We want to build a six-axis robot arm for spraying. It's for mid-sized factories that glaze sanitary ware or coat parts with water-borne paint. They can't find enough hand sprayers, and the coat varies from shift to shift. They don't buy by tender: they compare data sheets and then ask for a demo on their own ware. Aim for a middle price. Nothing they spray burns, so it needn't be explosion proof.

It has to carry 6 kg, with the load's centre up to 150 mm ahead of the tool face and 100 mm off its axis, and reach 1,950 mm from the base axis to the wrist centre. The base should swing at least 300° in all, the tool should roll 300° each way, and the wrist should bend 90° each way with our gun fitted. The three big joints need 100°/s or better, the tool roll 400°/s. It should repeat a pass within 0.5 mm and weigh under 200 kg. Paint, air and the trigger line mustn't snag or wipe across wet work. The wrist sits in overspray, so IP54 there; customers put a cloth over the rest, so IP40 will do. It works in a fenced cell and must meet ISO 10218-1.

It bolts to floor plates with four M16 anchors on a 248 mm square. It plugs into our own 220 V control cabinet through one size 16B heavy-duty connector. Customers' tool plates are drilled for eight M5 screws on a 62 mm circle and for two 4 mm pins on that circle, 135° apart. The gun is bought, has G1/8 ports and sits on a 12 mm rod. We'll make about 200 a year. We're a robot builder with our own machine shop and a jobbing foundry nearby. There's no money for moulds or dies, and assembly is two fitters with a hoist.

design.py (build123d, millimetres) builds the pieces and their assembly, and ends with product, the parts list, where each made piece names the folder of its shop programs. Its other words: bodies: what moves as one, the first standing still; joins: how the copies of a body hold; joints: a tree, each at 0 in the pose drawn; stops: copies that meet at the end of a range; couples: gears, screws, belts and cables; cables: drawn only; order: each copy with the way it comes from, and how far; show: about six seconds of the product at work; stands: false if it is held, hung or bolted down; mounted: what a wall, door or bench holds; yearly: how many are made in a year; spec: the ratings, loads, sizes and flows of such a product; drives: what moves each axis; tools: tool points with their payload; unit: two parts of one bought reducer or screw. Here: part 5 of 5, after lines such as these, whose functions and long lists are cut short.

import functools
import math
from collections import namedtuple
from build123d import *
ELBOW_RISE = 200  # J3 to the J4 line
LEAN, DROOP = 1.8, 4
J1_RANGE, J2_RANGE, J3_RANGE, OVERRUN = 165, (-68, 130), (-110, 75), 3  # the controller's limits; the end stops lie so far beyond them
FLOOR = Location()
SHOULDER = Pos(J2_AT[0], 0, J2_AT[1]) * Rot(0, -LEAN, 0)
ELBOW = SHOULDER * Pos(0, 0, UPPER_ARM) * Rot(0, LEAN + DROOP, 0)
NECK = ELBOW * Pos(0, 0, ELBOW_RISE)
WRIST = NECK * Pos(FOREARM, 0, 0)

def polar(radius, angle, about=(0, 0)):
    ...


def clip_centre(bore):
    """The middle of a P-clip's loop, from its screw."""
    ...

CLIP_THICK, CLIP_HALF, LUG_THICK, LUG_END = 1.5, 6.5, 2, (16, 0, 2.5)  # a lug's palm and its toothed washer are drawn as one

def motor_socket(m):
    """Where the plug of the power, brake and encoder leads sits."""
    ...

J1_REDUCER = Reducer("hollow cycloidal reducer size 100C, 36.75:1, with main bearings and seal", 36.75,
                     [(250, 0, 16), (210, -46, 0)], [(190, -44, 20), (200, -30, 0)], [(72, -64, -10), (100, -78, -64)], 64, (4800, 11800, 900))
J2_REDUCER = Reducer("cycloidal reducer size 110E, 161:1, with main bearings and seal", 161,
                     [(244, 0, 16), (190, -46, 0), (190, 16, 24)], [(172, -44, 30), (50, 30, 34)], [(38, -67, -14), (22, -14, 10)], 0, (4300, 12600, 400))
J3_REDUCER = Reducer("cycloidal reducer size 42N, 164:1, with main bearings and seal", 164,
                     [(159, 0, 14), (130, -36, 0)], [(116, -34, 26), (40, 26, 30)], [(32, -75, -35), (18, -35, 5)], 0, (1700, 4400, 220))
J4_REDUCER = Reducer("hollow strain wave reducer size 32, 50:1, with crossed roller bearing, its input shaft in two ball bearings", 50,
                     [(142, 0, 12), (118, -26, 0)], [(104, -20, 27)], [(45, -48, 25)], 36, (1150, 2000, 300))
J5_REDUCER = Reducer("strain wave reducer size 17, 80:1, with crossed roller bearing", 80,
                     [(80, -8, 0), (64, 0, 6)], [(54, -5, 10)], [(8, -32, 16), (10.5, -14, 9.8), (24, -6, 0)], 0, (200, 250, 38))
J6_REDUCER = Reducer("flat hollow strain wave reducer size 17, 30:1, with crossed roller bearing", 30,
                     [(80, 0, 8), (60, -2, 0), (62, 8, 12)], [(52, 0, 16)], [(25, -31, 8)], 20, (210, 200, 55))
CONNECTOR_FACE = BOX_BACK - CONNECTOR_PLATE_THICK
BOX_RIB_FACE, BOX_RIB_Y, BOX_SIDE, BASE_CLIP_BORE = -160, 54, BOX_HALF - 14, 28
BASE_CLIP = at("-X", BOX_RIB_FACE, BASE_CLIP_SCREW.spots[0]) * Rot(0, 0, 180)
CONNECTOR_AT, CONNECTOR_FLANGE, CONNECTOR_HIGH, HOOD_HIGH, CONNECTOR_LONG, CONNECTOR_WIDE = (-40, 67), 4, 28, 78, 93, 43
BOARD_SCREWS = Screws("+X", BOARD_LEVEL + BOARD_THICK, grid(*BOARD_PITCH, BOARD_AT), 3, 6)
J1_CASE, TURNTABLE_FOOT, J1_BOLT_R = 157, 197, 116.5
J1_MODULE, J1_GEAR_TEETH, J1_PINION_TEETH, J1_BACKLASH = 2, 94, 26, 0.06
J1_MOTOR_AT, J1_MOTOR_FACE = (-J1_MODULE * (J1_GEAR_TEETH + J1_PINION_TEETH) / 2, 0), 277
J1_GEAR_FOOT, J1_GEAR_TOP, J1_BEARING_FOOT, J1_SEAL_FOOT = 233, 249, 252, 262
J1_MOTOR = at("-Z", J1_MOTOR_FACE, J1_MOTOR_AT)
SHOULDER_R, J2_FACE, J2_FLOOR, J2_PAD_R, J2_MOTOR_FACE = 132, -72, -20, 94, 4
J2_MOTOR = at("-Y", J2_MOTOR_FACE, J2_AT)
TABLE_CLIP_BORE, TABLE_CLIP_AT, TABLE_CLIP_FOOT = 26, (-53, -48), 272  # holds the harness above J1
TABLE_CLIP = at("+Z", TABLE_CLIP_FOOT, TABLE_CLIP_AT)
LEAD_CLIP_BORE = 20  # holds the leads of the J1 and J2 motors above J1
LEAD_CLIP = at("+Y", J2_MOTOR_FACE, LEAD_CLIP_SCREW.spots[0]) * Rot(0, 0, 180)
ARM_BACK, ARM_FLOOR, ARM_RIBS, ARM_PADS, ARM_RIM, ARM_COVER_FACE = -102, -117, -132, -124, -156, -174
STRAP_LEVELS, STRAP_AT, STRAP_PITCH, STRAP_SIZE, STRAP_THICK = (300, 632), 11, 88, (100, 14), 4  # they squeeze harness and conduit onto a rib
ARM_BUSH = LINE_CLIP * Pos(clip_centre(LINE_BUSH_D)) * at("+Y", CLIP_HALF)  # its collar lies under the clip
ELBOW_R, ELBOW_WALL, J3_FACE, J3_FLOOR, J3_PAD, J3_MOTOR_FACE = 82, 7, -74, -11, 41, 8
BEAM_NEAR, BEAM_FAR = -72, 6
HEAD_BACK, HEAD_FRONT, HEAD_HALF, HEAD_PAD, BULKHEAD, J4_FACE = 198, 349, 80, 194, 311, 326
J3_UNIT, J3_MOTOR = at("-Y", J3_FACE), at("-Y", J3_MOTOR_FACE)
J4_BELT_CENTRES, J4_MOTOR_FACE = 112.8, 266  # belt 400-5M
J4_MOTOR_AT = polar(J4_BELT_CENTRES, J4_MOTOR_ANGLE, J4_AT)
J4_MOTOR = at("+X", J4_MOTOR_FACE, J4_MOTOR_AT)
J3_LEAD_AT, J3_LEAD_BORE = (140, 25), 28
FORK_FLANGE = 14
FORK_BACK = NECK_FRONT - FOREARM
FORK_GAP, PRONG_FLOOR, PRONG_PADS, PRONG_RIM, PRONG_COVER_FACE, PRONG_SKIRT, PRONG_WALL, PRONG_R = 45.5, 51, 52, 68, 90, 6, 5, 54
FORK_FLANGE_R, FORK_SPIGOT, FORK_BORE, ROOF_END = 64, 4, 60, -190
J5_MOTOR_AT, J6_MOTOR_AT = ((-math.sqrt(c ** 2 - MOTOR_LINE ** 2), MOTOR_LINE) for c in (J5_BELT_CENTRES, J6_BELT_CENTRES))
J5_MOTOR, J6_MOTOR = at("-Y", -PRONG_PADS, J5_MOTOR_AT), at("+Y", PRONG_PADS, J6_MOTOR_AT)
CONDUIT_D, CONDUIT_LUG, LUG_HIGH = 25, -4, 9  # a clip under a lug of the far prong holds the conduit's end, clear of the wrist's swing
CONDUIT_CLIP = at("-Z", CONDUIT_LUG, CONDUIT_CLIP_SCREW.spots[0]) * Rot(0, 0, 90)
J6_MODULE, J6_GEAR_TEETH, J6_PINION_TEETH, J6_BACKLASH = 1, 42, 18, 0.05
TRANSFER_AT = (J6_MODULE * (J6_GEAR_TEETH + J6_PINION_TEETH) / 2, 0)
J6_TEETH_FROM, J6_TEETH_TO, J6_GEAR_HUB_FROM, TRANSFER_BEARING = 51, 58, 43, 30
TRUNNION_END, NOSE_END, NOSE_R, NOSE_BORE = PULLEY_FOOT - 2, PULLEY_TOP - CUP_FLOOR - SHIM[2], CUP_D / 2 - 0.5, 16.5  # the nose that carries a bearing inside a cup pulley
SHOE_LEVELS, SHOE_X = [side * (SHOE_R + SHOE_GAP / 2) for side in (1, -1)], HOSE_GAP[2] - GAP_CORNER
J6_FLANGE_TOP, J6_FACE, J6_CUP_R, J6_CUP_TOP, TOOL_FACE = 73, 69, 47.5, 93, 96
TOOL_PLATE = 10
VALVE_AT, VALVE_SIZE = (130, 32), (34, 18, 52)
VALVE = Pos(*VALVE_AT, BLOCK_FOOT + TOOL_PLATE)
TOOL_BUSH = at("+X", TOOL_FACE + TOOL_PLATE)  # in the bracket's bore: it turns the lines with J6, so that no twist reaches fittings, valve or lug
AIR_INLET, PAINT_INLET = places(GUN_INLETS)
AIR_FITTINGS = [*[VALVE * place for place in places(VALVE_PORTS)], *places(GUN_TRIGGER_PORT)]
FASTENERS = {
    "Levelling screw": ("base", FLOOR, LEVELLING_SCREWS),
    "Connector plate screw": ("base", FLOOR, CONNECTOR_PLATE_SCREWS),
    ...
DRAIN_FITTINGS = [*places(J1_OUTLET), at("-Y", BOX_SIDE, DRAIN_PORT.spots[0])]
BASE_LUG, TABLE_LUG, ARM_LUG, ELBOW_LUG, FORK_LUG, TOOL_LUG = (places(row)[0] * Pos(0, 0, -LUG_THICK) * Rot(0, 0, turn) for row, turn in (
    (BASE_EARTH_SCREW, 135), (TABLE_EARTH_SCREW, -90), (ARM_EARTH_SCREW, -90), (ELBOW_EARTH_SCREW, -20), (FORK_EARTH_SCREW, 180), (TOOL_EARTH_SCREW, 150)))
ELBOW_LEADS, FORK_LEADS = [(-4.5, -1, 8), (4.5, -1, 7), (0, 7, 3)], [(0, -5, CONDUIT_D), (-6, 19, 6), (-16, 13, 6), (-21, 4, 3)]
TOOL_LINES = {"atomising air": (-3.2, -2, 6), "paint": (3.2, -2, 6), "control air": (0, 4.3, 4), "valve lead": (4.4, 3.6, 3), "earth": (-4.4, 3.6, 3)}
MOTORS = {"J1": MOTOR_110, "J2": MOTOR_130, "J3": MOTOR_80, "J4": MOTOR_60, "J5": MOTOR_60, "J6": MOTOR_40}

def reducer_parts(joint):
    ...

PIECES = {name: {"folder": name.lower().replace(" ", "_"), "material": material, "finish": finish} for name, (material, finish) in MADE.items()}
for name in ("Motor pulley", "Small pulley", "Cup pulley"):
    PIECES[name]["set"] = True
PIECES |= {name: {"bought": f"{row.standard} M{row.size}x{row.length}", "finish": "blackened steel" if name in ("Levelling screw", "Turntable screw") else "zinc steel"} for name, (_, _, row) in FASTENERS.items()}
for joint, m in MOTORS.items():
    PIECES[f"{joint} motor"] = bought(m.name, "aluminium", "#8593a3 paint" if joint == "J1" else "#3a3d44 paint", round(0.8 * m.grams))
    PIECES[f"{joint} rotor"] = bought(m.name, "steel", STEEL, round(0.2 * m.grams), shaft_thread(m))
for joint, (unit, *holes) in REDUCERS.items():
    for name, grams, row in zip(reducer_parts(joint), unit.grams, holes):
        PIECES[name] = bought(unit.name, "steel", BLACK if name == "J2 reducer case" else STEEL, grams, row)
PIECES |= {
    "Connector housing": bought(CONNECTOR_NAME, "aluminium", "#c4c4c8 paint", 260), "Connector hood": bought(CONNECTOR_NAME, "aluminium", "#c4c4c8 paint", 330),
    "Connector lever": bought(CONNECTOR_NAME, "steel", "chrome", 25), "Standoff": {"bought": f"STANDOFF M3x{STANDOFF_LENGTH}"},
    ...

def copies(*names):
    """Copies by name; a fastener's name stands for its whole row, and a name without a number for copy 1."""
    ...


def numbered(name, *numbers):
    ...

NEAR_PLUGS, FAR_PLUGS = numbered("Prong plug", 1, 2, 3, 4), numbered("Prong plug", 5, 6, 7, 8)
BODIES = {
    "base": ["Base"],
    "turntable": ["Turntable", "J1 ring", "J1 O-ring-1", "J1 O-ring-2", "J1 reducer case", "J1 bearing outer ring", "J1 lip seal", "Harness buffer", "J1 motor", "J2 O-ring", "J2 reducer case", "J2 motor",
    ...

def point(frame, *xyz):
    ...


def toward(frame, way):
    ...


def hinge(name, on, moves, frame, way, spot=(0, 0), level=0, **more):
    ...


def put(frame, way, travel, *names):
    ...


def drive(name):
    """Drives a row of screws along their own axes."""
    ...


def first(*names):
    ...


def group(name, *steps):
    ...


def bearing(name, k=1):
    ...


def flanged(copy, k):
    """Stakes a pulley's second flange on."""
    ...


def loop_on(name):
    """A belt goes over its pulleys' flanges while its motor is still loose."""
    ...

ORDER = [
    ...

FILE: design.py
    group("wrist body", first("Wrist body"), put(WRIST, "-Y", 20, *bearing("Pulley", 3)), put(WRIST, "+X", 40, "Sleeve lip seal"), put(WRIST, "+X", 40, *bearing("J6", 1)),
          put(WRIST, "+X", 20, "Dowel-1", "Dowel-2"), drive("Mitre grease plug"), drive("Spur grease plug")),
    put(WRIST, "+X", 110, "@wrist body"),
    put(WRIST, "-Y", 50, *reducer_parts("J5")), group("J5 cap", first("J5 cap"), put(WRIST, "+Y", 25, *bearing("Pulley", 4))), put(WRIST, "-Y", 40, "@J5 cap"), drive("J5 case screw"),
    put(WRIST, "+Y", 125, "J5 output screw"), put(WRIST, "+Y", 70, "End cap"), put(WRIST, "-X", 80, "Hose shoe-1", "Hose shoe-2"), put(WRIST, "-X", 90, "Shoe screw"),
    group("transfer shaft", first("Transfer shaft"), put(WRIST, "-X", 35, *bearing("Shaft", 1)), put(WRIST, "+X", 20, *bearing("Shaft", 2)), put(WRIST, "-X", 30, "Mitre spacer")),
    put(WRIST, "+X", 70, "@transfer shaft"), {"put": ["Mitre gear-1"], "path": [[-12 * v for v in toward(WRIST, "+X")], [0, 60, 0]]}, put(WRIST, "+Y", 45, "Transfer mitre set screw"),
    group("trunnion", first("Trunnion"),
          group("cross shaft", first("Cross shaft"), put(WRIST, "+Y", 45, *bearing("Pulley", 1)), put(WRIST, "-Y", 20, "Mitre gear-2"), drive("Cross mitre set screw")),
          put(WRIST, "-Y", 60, "@cross shaft"), put(WRIST, "+Y", 25, *bearing("Pulley", 2))),
    put(WRIST, "+Y", 50, "@trunnion"), drive("Trunnion screw"),
    group("J6 unit", first("J6 housing"), put(WRIST, "+X", 40, *bearing("J6", 2)), put(WRIST, "+X", 40, "J6 shim"), put(WRIST, "+X", 60, *reducer_parts("J6")), drive("J6 case screw"),
          put(WRIST, "-X", 30, "J6 gear"), drive("J6 gear set screw"), put(WRIST, "+X", 20, "J6 lip seal")),
    put(WRIST, "+X", 40, "@J6 unit"), drive("J6 housing screw"),
    group("tool flange", first("Tool flange"), put(WRIST, "+X", 80, "J6 sleeve"), put(WRIST, "+X", 20, "Dowel-3", "Dowel-4")),
    put(WRIST, "+X", 80, "@tool flange"), drive("Flange screw"),
    group("J5 drive", first("J5 motor", "J5 rotor"), put(WRIST, "-Y", 40, "J5 motor plate"), drive("J5 motor screw"),
          flanged("Motor pulley-2", 2), put(WRIST, "-Y", 30, "@Motor pulley-2"), drive("J5 motor set screw")),
    put(WRIST, "-Y", 130, "@J5 drive"), put(WRIST, "-Y", 20, "Shim-2"), put(WRIST, "-Y", 20, "Shim-3"),
    flanged("Cup pulley-1", 3), put(WRIST, "-Y", 30, "@Cup pulley-1"), drive("J5 input set screw"), loop_on("J5 belt"), drive("J5 plate screw"),
    group("J6 drive", first("J6 motor", "J6 rotor"), put(WRIST, "+Y", 40, "J6 motor plate"), drive("J6 motor screw"),
          flanged("Small pulley-1", 4), put(WRIST, "+Y", 30, "@Small pulley-1"), drive("J6 motor set screw")),
    put(WRIST, "+Y", 130, "@J6 drive"), put(WRIST, "+Y", 20, "Shim-1"),
    flanged("Cup pulley-2", 5), put(WRIST, "+Y", 30, "@Cup pulley-2"), drive("Cross pulley set screw"), loop_on("J6 belt"), drive("J6 plate screw"),
    put(WRIST, "-Z", 130, "Motor guard"), drive("Guard screw"), put(WRIST, "-Z", 60, "Conduit clip"), drive("Conduit clip screw"),
    put(WRIST, "-Y", 30, "Near cover"), drive("Near cover screw"), put(WRIST, "+Y", 30, "Far cover"), drive("Far cover screw"),
    put(WRIST, "+X", 20, "Tool bracket"), drive("Tool screw"), put(WRIST, "+X", 20, "Line bush-2"),
    put(WRIST, "-Z", 20, "Tool post"), drive("Post screw"), put(WRIST, "+Z", 20, "Earth lug-6"), drive("Tool earth screw"),
    group("valve", first("Trigger valve"), put(WRIST, "-Y", 15, "Air fitting-1", "Air fitting-2")), put(WRIST, "+Z", 100, "@valve"), drive("Valve screw"),
    put(WRIST, "+Z", 110, "Tool hood"), drive("Near hood screw"), drive("Far hood screw"),
    put(WRIST, "+Y", 40, "Clamp block"), put(WRIST, "-Y", 40, "Clamp cap"), drive("Clamp screw"),
    group("gun arm", first("Gun arm"), put(WRIST, "+Z", 20, "Gun rod"), drive("Gun rod screw")),
    put(WRIST, "-Z", 90, "@gun arm"), drive("Gun arm screw"), drive("Gun arm back screw"),
    group("gun", first("Spray gun"), put(WRIST, "-X", 15, "Paint fitting", "Air fitting-3"), put(WRIST, "-X", 15, "Air cock")), put(WRIST, "+Z", 80, "@gun"), drive("Gun set screw"),
]


def cable(d, finish, *legs):
    """A cable through legs of (body, frame, points); each point heads from the one before it to the one after."""
    spots = [(body, Vector(point(frame, *xyz))) for body, frame, points in legs for xyz in points]
    through = []
    for k, (body, here) in enumerate(spots):
        ways = [(b[1] - a[1]).normalized() for a, b in zip(spots[max(k - 1, 0):k + 1], spots[max(k - 1, 0) + 1:k + 2])]
        through.append([body, [round(v, 1) for v in here], [round(v, 3) for v in sum(ways, Vector()).normalized()]])
    return {"d": d, "finish": finish, "through": through}


# Supply, from the controller's cabinet (left out) through the base connector:
#   motor power  six drives on a 310 V link from 220 V AC; steady and peak (3 s): 8 and 24 A (J1), 10 and 30 A (J2), 4 and 12 A (J3), 1.7 and 5 A (J4, J5), 1 and 3 A (J6);
#                1.5 mm2 on the 40 A poles to J1 and J2; 0.75 mm2 to J3, on two 10 A poles a phase; 0.5 mm2 beyond, on one: 15 of the 17
#   brakes       24 V, 3 A in all, one output of each drive and a common return on the other two 10 A poles; they close when it is off
#   encoders     5 V, 1 A in all, a shielded serial pair to each drive; 3.6 V from the battery board holds their turn counts
#   earth        to the connector's housing, to each motor's case, and to a screw of its own on base, turntable, upper arm, elbow, fork and tool
#   gun trigger  24 V, 0.1 A, from an output of the controller; with encoders (24) and brakes (6) that is 32 of the 36 small poles
#   Each drive has its fuse, limits its motor's current and trips on overload.
#   The two-channel stop circuit in the cabinet takes torque off all drives, drops the brakes and shuts the trigger valve.
# The arm has open motors and no explosion protection: it is for water-borne paint and glaze that do not burn, and not for solvent paint.
# Cables: J1 and J2 each have a power-and-brake lead and an encoder lead from the connector. Those of J3 to J6 run loose beside them through J1, and in a sleeve
# from the turntable's clip to the elbow, where they part; the cores to one motor are drawn as one cable, and their plugs as its socket
# Harness and conduit bow out at shoulder and elbow, 520 and 470 long, for the whole range of J2 and J3.
# The black conduit carries the tool's lines: paint and atomising air in polyether PU tube 6 x 4, control air in 4 x 2.5, and the valve's lead and the tool's earth
# in PUR robot cable, all rated for a twist of 360 degrees a metre each way. Only the two line bushes grip them, in the upper arm and in the tool bracket. Over the 2 m
# between these, which take the twist of J4 and J6, each is one length with no union and no tie, greased with petroleum jelly, and with 20 of slack for J5.
# Clamps, ties, fork bush and conduit clip hold the conduit alone: the lines turn and slide in its bore of 19.
# The atomising air comes at 4.2 bar, in 8 x 6 tube up to a reducer below the upper arm's bush.
# The lines are drawn only from that bush on, and on the conduit's centre line
# The conduit trails on the floor to the paint supply, with 700 mm of slack for J1, and is drawn only from the base up
# The J4 belt runs round the conduit and the wrist leads: they are drawn back out of the J4 sleeve to change it.
PLUG = CONNECTOR_FACE + 10
SOCKET = {joint: point(frame, *motor_socket(MOTORS[joint])) for joint, frame in (
    ("J1", J1_MOTOR), ("J2", J2_MOTOR * Rot(0, 0, 180)), ("J3", J3_MOTOR), ("J4", J4_MOTOR * Rot(0, 0, -90)), ("J5", J5_MOTOR * Rot(0, 0, 180)), ("J6", J6_MOTOR * Rot(0, 0, 180)))}
BASE_LOOP, TABLE_LOOP, CONDUIT_LOOP = (point(clip, *clip_centre(bore)) for clip, bore in ((BASE_CLIP, BASE_CLIP_BORE), (TABLE_CLIP, TABLE_CLIP_BORE), (CONDUIT_CLIP, CONDUIT_D)))
EARTH = "#9bb52a plastic"
TROUGH = (ARM_RIBS + ARM_RIM) / 2  # the level of harness and conduit under the clamps
TIED = [((-18, -190, 246), (-14, -203, 223)), ((47, -238, -31), (52, -226, -8)), ((176, -212, 29), (162, -208, 51))]  # harness and conduit at the three cable ties


def shifted(points, dx=0, dy=0, dz=0):
    return [(x + dx, y + dy, z + dz) for x, y, z in points]


def base_run(x, y):
    """From the connector over the service loop, down through the clip, and up the J1 tube, at x, y in it."""
    loop = [(-206, -42, 82), (-190, -36, 110), (-182, -6, 130), (-177, 22, 112), *shifted([BASE_LOOP], dz=6), (-164, 23, 44), (-128, 14, 28), (-66, 4, 32)]
    return "base", FLOOR, [(PLUG, CONNECTOR_AT[0] + y / 2, 72 - x), *shifted(loop, 0.6 * x, 0.6 * y, -0.6 * x), (x - 16, y, 66), (x, y, 120), (x, y, 150), (x, y, 255)]


def tie(body, frame, along, a, b):
    """A cable tie round harness and conduit, drawn round."""
    out = (Vector(a) - Vector(b)).normalized()
    side = out.cross(Vector(along)).normalized()
    loop = [tuple(Vector(centre) + out * u + side * v) for centre, start in ((a, -90), (b, 90)) for k in range(5) for u, v in [polar(15, start + 45 * k)]]
    return cable(3, "black plastic", (body, frame, [*loop, loop[0]]))


def through_lead_clip(x, y):
    centre = shifted([point(LEAD_CLIP, *clip_centre(LEAD_CLIP_BORE))], x, y)
    return *shifted(centre, dz=-12), *shifted(centre, dz=12)


def through_fork(y, z, _):
    return [(FORK_BACK - FORK_SPIGOT - 2, y, z), (FORK_BACK + FORK_FLANGE + 4, y, z)]


def through_elbow(x, z, _):
    return [(J3_LEAD_AT[0] + x, y, J3_LEAD_AT[1] - z) for y in (BEAM_FAR - 12, BEAM_FAR + 5)]


def wrist_run(y, z):
    """From the harness ring through the J4 sleeve and the neck, at y, z beside the conduit."""
    return ("elbow", ELBOW, [(237, -62, 92 + z), (232 + z, -38, 120), (226 + z, -30, 160), (238 + z, -20, 190 + z), (268, y, ELBOW_RISE + z)]), ("forearm", NECK, [(290, y, z), (380, y, z), (480, -16, 8 + z)])


def through_bush(place, u, v):
    """From a line bush's collar to its other end."""
    return [point(place, u, v, w) for w in (3, -TOOL_PLATE - 1)]


def tool_line(name, finish, *rest):
    """From the upper arm's bush, loose through the conduit, between the shoes and through the J6 sleeve, to the tool's bush."""
    y, z, d = TOOL_LINES[name]
    return cable(d, finish, ("upper arm", SHOULDER, [point(ARM_BUSH, y, z, CONDUIT_BREAK[0]), *through_bush(ARM_BUSH, y, z)]), *CONDUIT_RUN,
                 ("forearm", WRIST, shifted([CONDUIT_LOOP], 6, y, z)), ("wrist", WRIST, [(SHOE_X - 8, y, z), (40, y, z)]), ("tool", WRIST, [*through_bush(TOOL_BUSH, y, z)[::-1], *rest]))


def gun_tube(name, *end):
    """Down the post and out of the clamp."""
    y = TOOL_LINES[name][0]
    return tool_line(name, "clear", (132, y - 2, -12), (146, y, -38), (147.5, y, -84), (151, y, -101), (164, y, -108.5), (184, y, -107), *end)


def mouth(place):
    """Into a push-in fitting."""
    return point(place, 0, 0, 12), point(place, 0, 0, 3)


def lug(place):
    return point(place, LUG_END[0] + 10, 0, LUG_END[2] + 2), point(place, *LUG_END)


HARNESS = [
    ("turntable", FLOOR, [TABLE_LOOP, (-31, -80, 282), (-36, -135, 264), TIED[0][0], (32, -228, 260), (76, -232, 308)]),
    ("upper arm", SHOULDER, [(-1, -212, -20), (14, -180, 53), (14, -152, 130), (-3, TROUGH, STRAP_LEVELS[0]), (-3, -142, 470), (-3, TROUGH, STRAP_LEVELS[1]), (-4, -136, 684)]),
    ("upper arm", SHOULDER, [(-7, -153, 737), (9, -198, 770)]),
    ("elbow", ELBOW, [TIED[1][0], (107, -254, -9), TIED[2][0], (214, -152, 68), (237, -80, 92)])]
CONDUIT_BREAK, CONDUIT_TIE_LEVEL = (8, -22), 370  # its two lengths end before and behind the upper arm's bush; a tie holds the upper one's end to the harness
CONDUIT_ENDS = [point(ARM_BUSH, 0, 0, w) for w in CONDUIT_BREAK]
CONDUIT_RUN = [
    ("upper arm", SHOULDER, [(28, -142, 470), (28, TROUGH, STRAP_LEVELS[1]), (28, -138, 688), (26, -154, 740), (31, -192, 780)]),
    ("elbow", ELBOW, [TIED[1][1], (100, -240, 21), TIED[2][1], (179, -170, 81), (162, -134, 110), (108, -112, 122), (57, -70, 131), (72, -12, 160), (137, 2, 189), (190, 0, ELBOW_RISE)]),
    ("forearm", NECK, [(270, 3.4, 0), (380, 3.4, 0)]),
    ("forearm", WRIST, [*through_fork(*FORK_LEADS[0]), (-368, 0, -24), (-300, 0, -45), (-224, 0, -53), (-162, -1, -40)])]


def harness_run(x, y, u, w):
    """A lead at x, y in the J1 tube, over the cable guide, and into the sleeve at u, w from its middle."""
    end = shifted([TABLE_LOOP], u, 9, w)[0]
    return base_run(x, y), ("turntable", FLOOR, [(0.75 * x + 0.25 * end[0], 0.75 * y + 0.25 * end[1], 282 + w), end]), *HARNESS


CABLES = [
    cable(CONDUIT_D, "black rubber",  # corrugated conduit, from the supply
          ("base", FLOOR, [(-210, -240, 13), (-155, -238, 95)]), ("turntable", FLOOR, [(-95, -225, 166), TIED[0][1], (54, -204, 240), (119, -222, 271), (156, -228, 320)]),
          ("upper arm", SHOULDER, [(62, -210, -5), (56, -180, 61), (46, -152, 129), (28, TROUGH, STRAP_LEVELS[0]), CONDUIT_ENDS[0]])),
    cable(27, "#cdc5c0 fabric", ("turntable", FLOOR, shifted([TABLE_LOOP], dy=7)), *HARNESS, ("elbow", ELBOW, [(237, -62, 92)])),  # the harness's sleeve
    tie("turntable", FLOOR, (1, -1, 0), *TIED[0]), tie("elbow", ELBOW, (2, -1, 1), *TIED[1]), tie("elbow", ELBOW, (1, 1, 1), *TIED[2]),
    *[cable(d, "black rubber", base_run(x, y),  # J1 power and brake, J1 encoder
            ("turntable", FLOOR, [(x, y, 290), *through_lead_clip(*held), *shifted([(-14, 22, 402), (-18, 42, 442), (-14, 30, 478), (-28, 4, 484), (-48, -4, 458), SOCKET["J1"]], dy=dy)]))
      for d, x, y, held, dy in ((10, -8, 14, (-4.8, 0), -4), (6, 1, 17, (0, 6.4), 4))],
    *[cable(d, "black rubber", base_run(x, y),  # J2 power and brake, J2 encoder
            ("turntable", FLOOR, [(x, y + 2, 290), *through_lead_clip(*held), *shifted([(14, 30, 406), (10, 62, 418), (4, 112, 406), (20, 150, 397), SOCKET["J2"]], dz=dz)]))
      for d, x, y, held, dz in ((10, 9, 10, (4.8, 0), -4), (6, 16, 5, (0, -6.4), 5))],
    cable(8, "black rubber", *harness_run(0, 4, 4, 4),  # J3
          ("elbow", ELBOW, [(232, -60, 88), (205, -42, 72), (152, -36, 32), *through_elbow(*ELBOW_LEADS[0]), (130, 50, 20), (112, 95, 8), (75, SOCKET["J3"][1], 0), SOCKET["J3"]])),
    cable(7, "black rubber", *harness_run(-8, 5, -4, 4),  # J4
          ("elbow", ELBOW, [(236, -58, 86), (212, -32, 70), (162, -28, 34), *through_elbow(*ELBOW_LEADS[1]), (154, 32, 27), (178, 42, 36), SOCKET["J4"]])),
    cable(6, "black rubber", *harness_run(1, -3, 3, -1), *wrist_run(-12.4, 3.1), ("forearm", WRIST, [*through_fork(*FORK_LEADS[1]), (-408, 2, 28), (-382, 20, 41), SOCKET["J5"]])),
    cable(6, "black rubber", *harness_run(-6, -2, -3, -1), *wrist_run(-12.4, -3.1),
          ("forearm", WRIST, [*through_fork(*FORK_LEADS[2]), (-408, -14, 22), (-390, 6, 50), (-356, 32, 70), (-302, 33, 71), (-279, 12, 60), (-276, -18, 46), SOCKET["J6"]])),
    cable(4, "red plastic", ("base", FLOOR, [(BOARD_SCREWS.level + 8, 12, 72), (-208, 4, 80), (-204, -20, 96), (-214, -38, 104), (PLUG, -44, 104)])),  # encoder battery
    cable(8, "clear",  # drain tube for J1's grease
          ("base", FLOOR, [*mouth(DRAIN_FITTINGS[0])[::-1], (-22, 50, 58), (-90, 36, 22), (-155, 30, 18), (-196, 42, 24), *mouth(DRAIN_FITTINGS[1])])),
    cable(3, EARTH, ("base", FLOOR, [(PLUG, CONNECTOR_AT[0] - 10, 32), (-200, -56, 24), (-160, -50, 18), (-146, -20, 16), (-160, 8, 17), *lug(BASE_LUG)])),
    cable(3, EARTH, base_run(13, 0), ("turntable", FLOOR, [(12, 2, 285), *through_lead_clip(5, -6.4), (4, 10, 405), (8, 10, 428), *lug(TABLE_LUG)])),
    cable(3, EARTH, *harness_run(7, -2, 9, 1)[:4], ("upper arm", SHOULDER, [(-2, -134, 740), *lug(ARM_LUG)])),
    cable(3, EARTH, *harness_run(6, -7, 8, -2), ("elbow", ELBOW, [(232, -58, 90), (204, -46, 66), (150, -30, 22), *through_elbow(*ELBOW_LEADS[2]), (124, 22, 8), *lug(ELBOW_LUG)])),
    cable(3, EARTH, *harness_run(-11, -1, -9, 1), *wrist_run(-10, 10), ("forearm", WRIST, [*through_fork(*FORK_LEADS[3]), (-416, -25, 10), (-418, -34, 26), *lug(FORK_LUG)])),
    cable(CONDUIT_D, "black rubber", ("upper arm", SHOULDER, [CONDUIT_ENDS[1]]), *CONDUIT_RUN,  # corrugated conduit, to the wrist
          ("forearm", WRIST, [*shifted([CONDUIT_LOOP], -8), *shifted([CONDUIT_LOOP], 8)])),
    tie("upper arm", SHOULDER, (0, 0, 1), (-3, TROUGH, CONDUIT_TIE_LEVEL), (*CONDUIT_ENDS[1][:2], CONDUIT_TIE_LEVEL)),
    tool_line("earth", EARTH, (121, -11, 0), (121, -19, -13), (112, -16, -28), *lug(TOOL_LUG)),
    gun_tube("atomising air", (208, -5, -95), point(AIR_INLET, 0, 0, 34), point(AIR_INLET, 0, 0, 22)),
    gun_tube("paint", (212, 6, -96), (236, 6, -84), *mouth(PAINT_INLET)),
    tool_line("control air", "clear", (125, 3, 0), (128, 7, -7), *mouth(AIR_FITTINGS[0])),
    cable(4, "clear", ("tool", WRIST, [*mouth(AIR_FITTINGS[1])[::-1], (146, 5, -26), (154, 1, -40), (154, 0, -84), (155, 0, -96), (163, 0, -102), (184, 0, -100), (204, 0, -72), *mouth(AIR_FITTINGS[2])])),
    tool_line("valve lead", "black rubber", (115, 8, 7), (122, 10, 16), (VALVE_AT[0], 26, 20), point(VALVE, 0, 0, VALVE_SIZE[2])),
]

J1_SPUR, J6_SPUR = J1_GEAR_TEETH / J1_PINION_TEETH, J6_GEAR_TEETH / J6_PINION_TEETH
J2_TRAVEL, J3_TRAVEL = [end + LEAN for end in J2_RANGE], [end - LEAN - DROOP for end in J3_RANGE]
product = {
    "name": "Six-axis spraying robot arm",
    "yearly": 200,
    "pieces": PIECES,
    "bodies": {body: copies(*names, *[name for name, (on, _, _) in FASTENERS.items() if on == body]) for body, names in BODIES.items()},
    # Lip seals, end cap and dowels are drawn at their nominal size; the oversize that holds them is the bought part's own
    # The faces of covers, connector plate, motor plates, trunnion and J6 housing are closed with a film of liquid gasket
    "joins": [[*copies(a, b), "press"] for a, b in [
        *[(name, "Connector plate") for name in numbered("Standoff", 1, 2, 3, 4)], ("J1 bearing inner ring", "J1 gear"), ("J1 lip seal", "Turntable"), ("Cable guide", "Turntable"),
        ("Harness bush", "Harness ring"), ("Elbow bush", "Elbow housing"), ("Fork bush", "Fork"), *[(name, "Upper arm") for name in numbered("Stop ring", 1, 2, 3)],
        *[(name, "Fork") for name in NEAR_PLUGS + FAR_PLUGS], ("Line bush-2", "Tool bracket"),
        ("J5 bearing outer ring", "Fork"), ("End cap", "Wrist body"), ("Sleeve lip seal", "Wrist body"), ("J6 lip seal", "J6 housing"), ("J6 sleeve", "Tool flange"),
        *[(name, "Transfer shaft") for name in numbered("Shaft bearing inner ring", 1, 2)], *[(name, "Cross shaft") for name in numbered("Pulley bearing inner ring", 1, 2)],
        *zip(numbered("Pulley bearing outer ring", 3, 4), ["Wrist body", "J5 cap"]), *zip(numbered("J6 bearing outer ring", 1, 2), ["Wrist body", "J6 housing"]),
        *zip(numbered("Joint dowel", 1, 2, 3, 4, 5, 6), ["Base", "J1 reducer shaft", "J1 reducer case", "J1 ring", "J2 reducer output", "J3 reducer output"]),
        *[(name, "Neck") for name in numbered("Forearm dowel", 1, 2)], *zip(numbered("Dowel", 1, 2, 3, 4), ["Wrist body", "Wrist body", "Tool flange", "Tool flange"])]]
    + [[f"Pulley flange-{k + 1}", copy, "stake"] for k, copy in enumerate(["Motor pulley-1", "Motor pulley-2", "Cup pulley-1", "Small pulley-1", "Cup pulley-2"])]
    + [[*copies(half, "Tool post"), "clamp"] for half in ("Clamp block", "Clamp cap")] + [["Line clip-1", "Line bush-1", "clamp"]],
    "joints": [
        hinge("J1", "base", "turntable", FLOOR, "+Z", level=J1_CASE, range=[-J1_RANGE, J1_RANGE]),
        hinge("J2", "turntable", "upper arm", SHOULDER, "+Y", level=J2_FACE, range=J2_TRAVEL),
        hinge("J3", "upper arm", "elbow", ELBOW, "+Y", level=J3_FACE, range=J3_TRAVEL),
        hinge("J4", "elbow", "forearm", NECK, "+X", level=J4_FACE, range=[-170, 170]),
        hinge("J5", "forearm", "wrist", WRIST, "+Y", range=[-125, 125]),  # the wrist's own; the controller stops it at -100 with this gun's heel turned upward, and at 105 with it downward
        hinge("J6", "wrist", "tool", WRIST, "+X", level=J6_FACE, range=[-360, 360]),
        hinge("J1 gear", "turntable", "J1 gear", FLOOR, "+Z", level=J1_GEAR_TOP),
        hinge("J1 rotor", "turntable", "J1 rotor", FLOOR, "+Z", J1_MOTOR_AT, J1_MOTOR_FACE),
        hinge("J2 rotor", "turntable", "J2 rotor", SHOULDER, "+Y", level=J2_MOTOR_FACE),
        hinge("J3 rotor", "elbow", "J3 rotor", ELBOW, "+Y", level=J3_MOTOR_FACE),
        hinge("J4 input", "elbow", "J4 input", NECK, "+X", level=J4_FACE),
        hinge("J4 rotor", "elbow", "J4 rotor", ELBOW, "+X", J4_MOTOR_AT, J4_MOTOR_FACE),
        hinge("J5 input", "forearm", "J5 input", WRIST, "+Y", level=-PRONG_PADS),
        hinge("J5 rotor", "forearm", "J5 rotor", WRIST, "+Y", J5_MOTOR_AT, -PRONG_PADS),
        hinge("J6 input", "wrist", "J6 input", WRIST, "+X", level=J6_FACE),
        hinge("transfer shaft", "wrist", "transfer shaft", WRIST, "+X", TRANSFER_AT, J6_TEETH_FROM),
        hinge("cross shaft", "wrist", "cross shaft", WRIST, "+Y", level=TRUNNION_END),
        hinge("J6 rotor", "forearm", "J6 rotor", WRIST, "+Y", J6_MOTOR_AT, PRONG_PADS)],
    "stops": [{"joint": joint, "at": end + math.copysign(OVERRUN, end), "between": copies(*pair)} for joint, end, *pair in (
        ("J1", -J1_RANGE, "J1 dog", "J1 stop"), ("J1", J1_RANGE, "J1 dog", "J1 stop"), ("J2", J2_TRAVEL[0], "Stop ring-1", "Turntable"), ("J2", J2_TRAVEL[1], "Stop ring-2", "Turntable"),
        ("J3", J3_TRAVEL[0], "J3 stop", "Upper arm"), ("J3", J3_TRAVEL[1], "Elbow housing", "Stop ring-3"))],

    "couples": [
        {"follows": "J1 gear", "drive": "J1", "ratio": -J1_REDUCER.ratio, "between": ["J1 reducer input-1", "J1 reducer shaft-1"], "unit": True},
        {"follows": "J1 rotor", "drive": "J1 gear", "ratio": -J1_SPUR, "between": ["J1 pinion-1", "J1 gear-1"]},
        {"follows": "J2 rotor", "drive": "J2", "ratio": J2_REDUCER.ratio, "between": ["J2 reducer input-1", "J2 reducer output-1"], "unit": True},
        {"follows": "J3 rotor", "drive": "J3", "ratio": -J3_REDUCER.ratio, "between": ["J3 reducer input-1", "J3 reducer output-1"], "unit": True},
        {"follows": "J4 input", "drive": "J4", "ratio": -J4_REDUCER.ratio, "between": ["J4 reducer input-1", "J4 reducer output-1"], "unit": True},
        {"follows": "J4 rotor", "drive": "J4 input", "between": ["Motor pulley-1", "J4 pulley-1"], "belt": "J4 belt-1"},
        {"follows": "J5 input", "drive": "J5", "ratio": -J5_REDUCER.ratio, "between": ["J5 reducer input-1", "J5 reducer output-1"], "unit": True},
        {"follows": "J5 rotor", "drive": "J5 input", "between": ["Motor pulley-2", "Cup pulley-1"], "belt": "J5 belt-1"},
        {"follows": "J6 input", "drive": "J6", "ratio": -J6_REDUCER.ratio, "between": ["J6 reducer input-1", "J6 reducer output-1"], "unit": True},
        {"follows": "transfer shaft", "drive": "J6 input", "ratio": -J6_SPUR, "between": ["Transfer shaft-1", "J6 gear-1"]},
        {"follows": "cross shaft", "drive": "transfer shaft", "ratio": -1, "between": ["Mitre gear-2", "Mitre gear-1"]},
        # A turn of J5 also turns the cross shaft against this belt, one to one; the controller makes up for it, and the couple leaves it out
        {"follows": "J6 rotor", "drive": "cross shaft", "between": ["Small pulley-1", "Cup pulley-2"], "belt": "J6 belt-1"}],
    # Rated: the motor's torque times the ratio, at 80% through a cycloidal and 70% through a strain wave unit, or the reducer's own rating where that is less.
    # At full speed the motors turn at 2660, 3620, 3830, 4800, 4320 and 5880 rpm; they are rated at 3000, and run to 5000 (J1 to J3) or 6000.
    "drives": [{"joint": joint, "by": copies(f"{joint} motor", f"{joint} rotor"), "rated": rated, "peak": peak, "speed": speed, "brake": True, **({"with": "J5"} if joint == "J6" else {})}
               for joint, rated, peak, speed in (("J1", 605, 1810, 120), ("J2", 820, 2460, 135), ("J3", 314, 940, 140), ("J4", 53, 160, 240), ("J5", 29, 56, 324), ("J6", 8.8, 16, 504))],
    "tools": [{"on": "Tool flange-1", "at": point(WRIST, TOOL_FACE, 0, 0), "payload_kg": 6}],
    "cables": CABLES,
    "order": ORDER,
    "stands": False,
    "mounted": ["Base-1"],  # by four M16 anchors, which belong to the floor
    "show": [
        {"move": {"J1": -35, "J2": 22, "J3": 8, "J4": 40, "J5": -30, "J6": 90}, "seconds": 1.3},
        {"move": {"J1": 35, "J4": -40, "J6": -90}, "seconds": 1.4},
        {"move": {"J2": 35, "J3": 22, "J5": -60}, "seconds": 0.6},
        {"move": {"J1": -35, "J4": 40, "J6": 90}, "seconds": 1.4},
        {"move": {"J2": 0, "J3": -30, "J4": 0, "J5": 70, "J6": 0, "J1": 0}, "seconds": 1.3},
        {"move": {"J3": 0, "J5": 0}, "seconds": 0.7}],
    "spec": {"grams": 170000, "volts": 220},
}
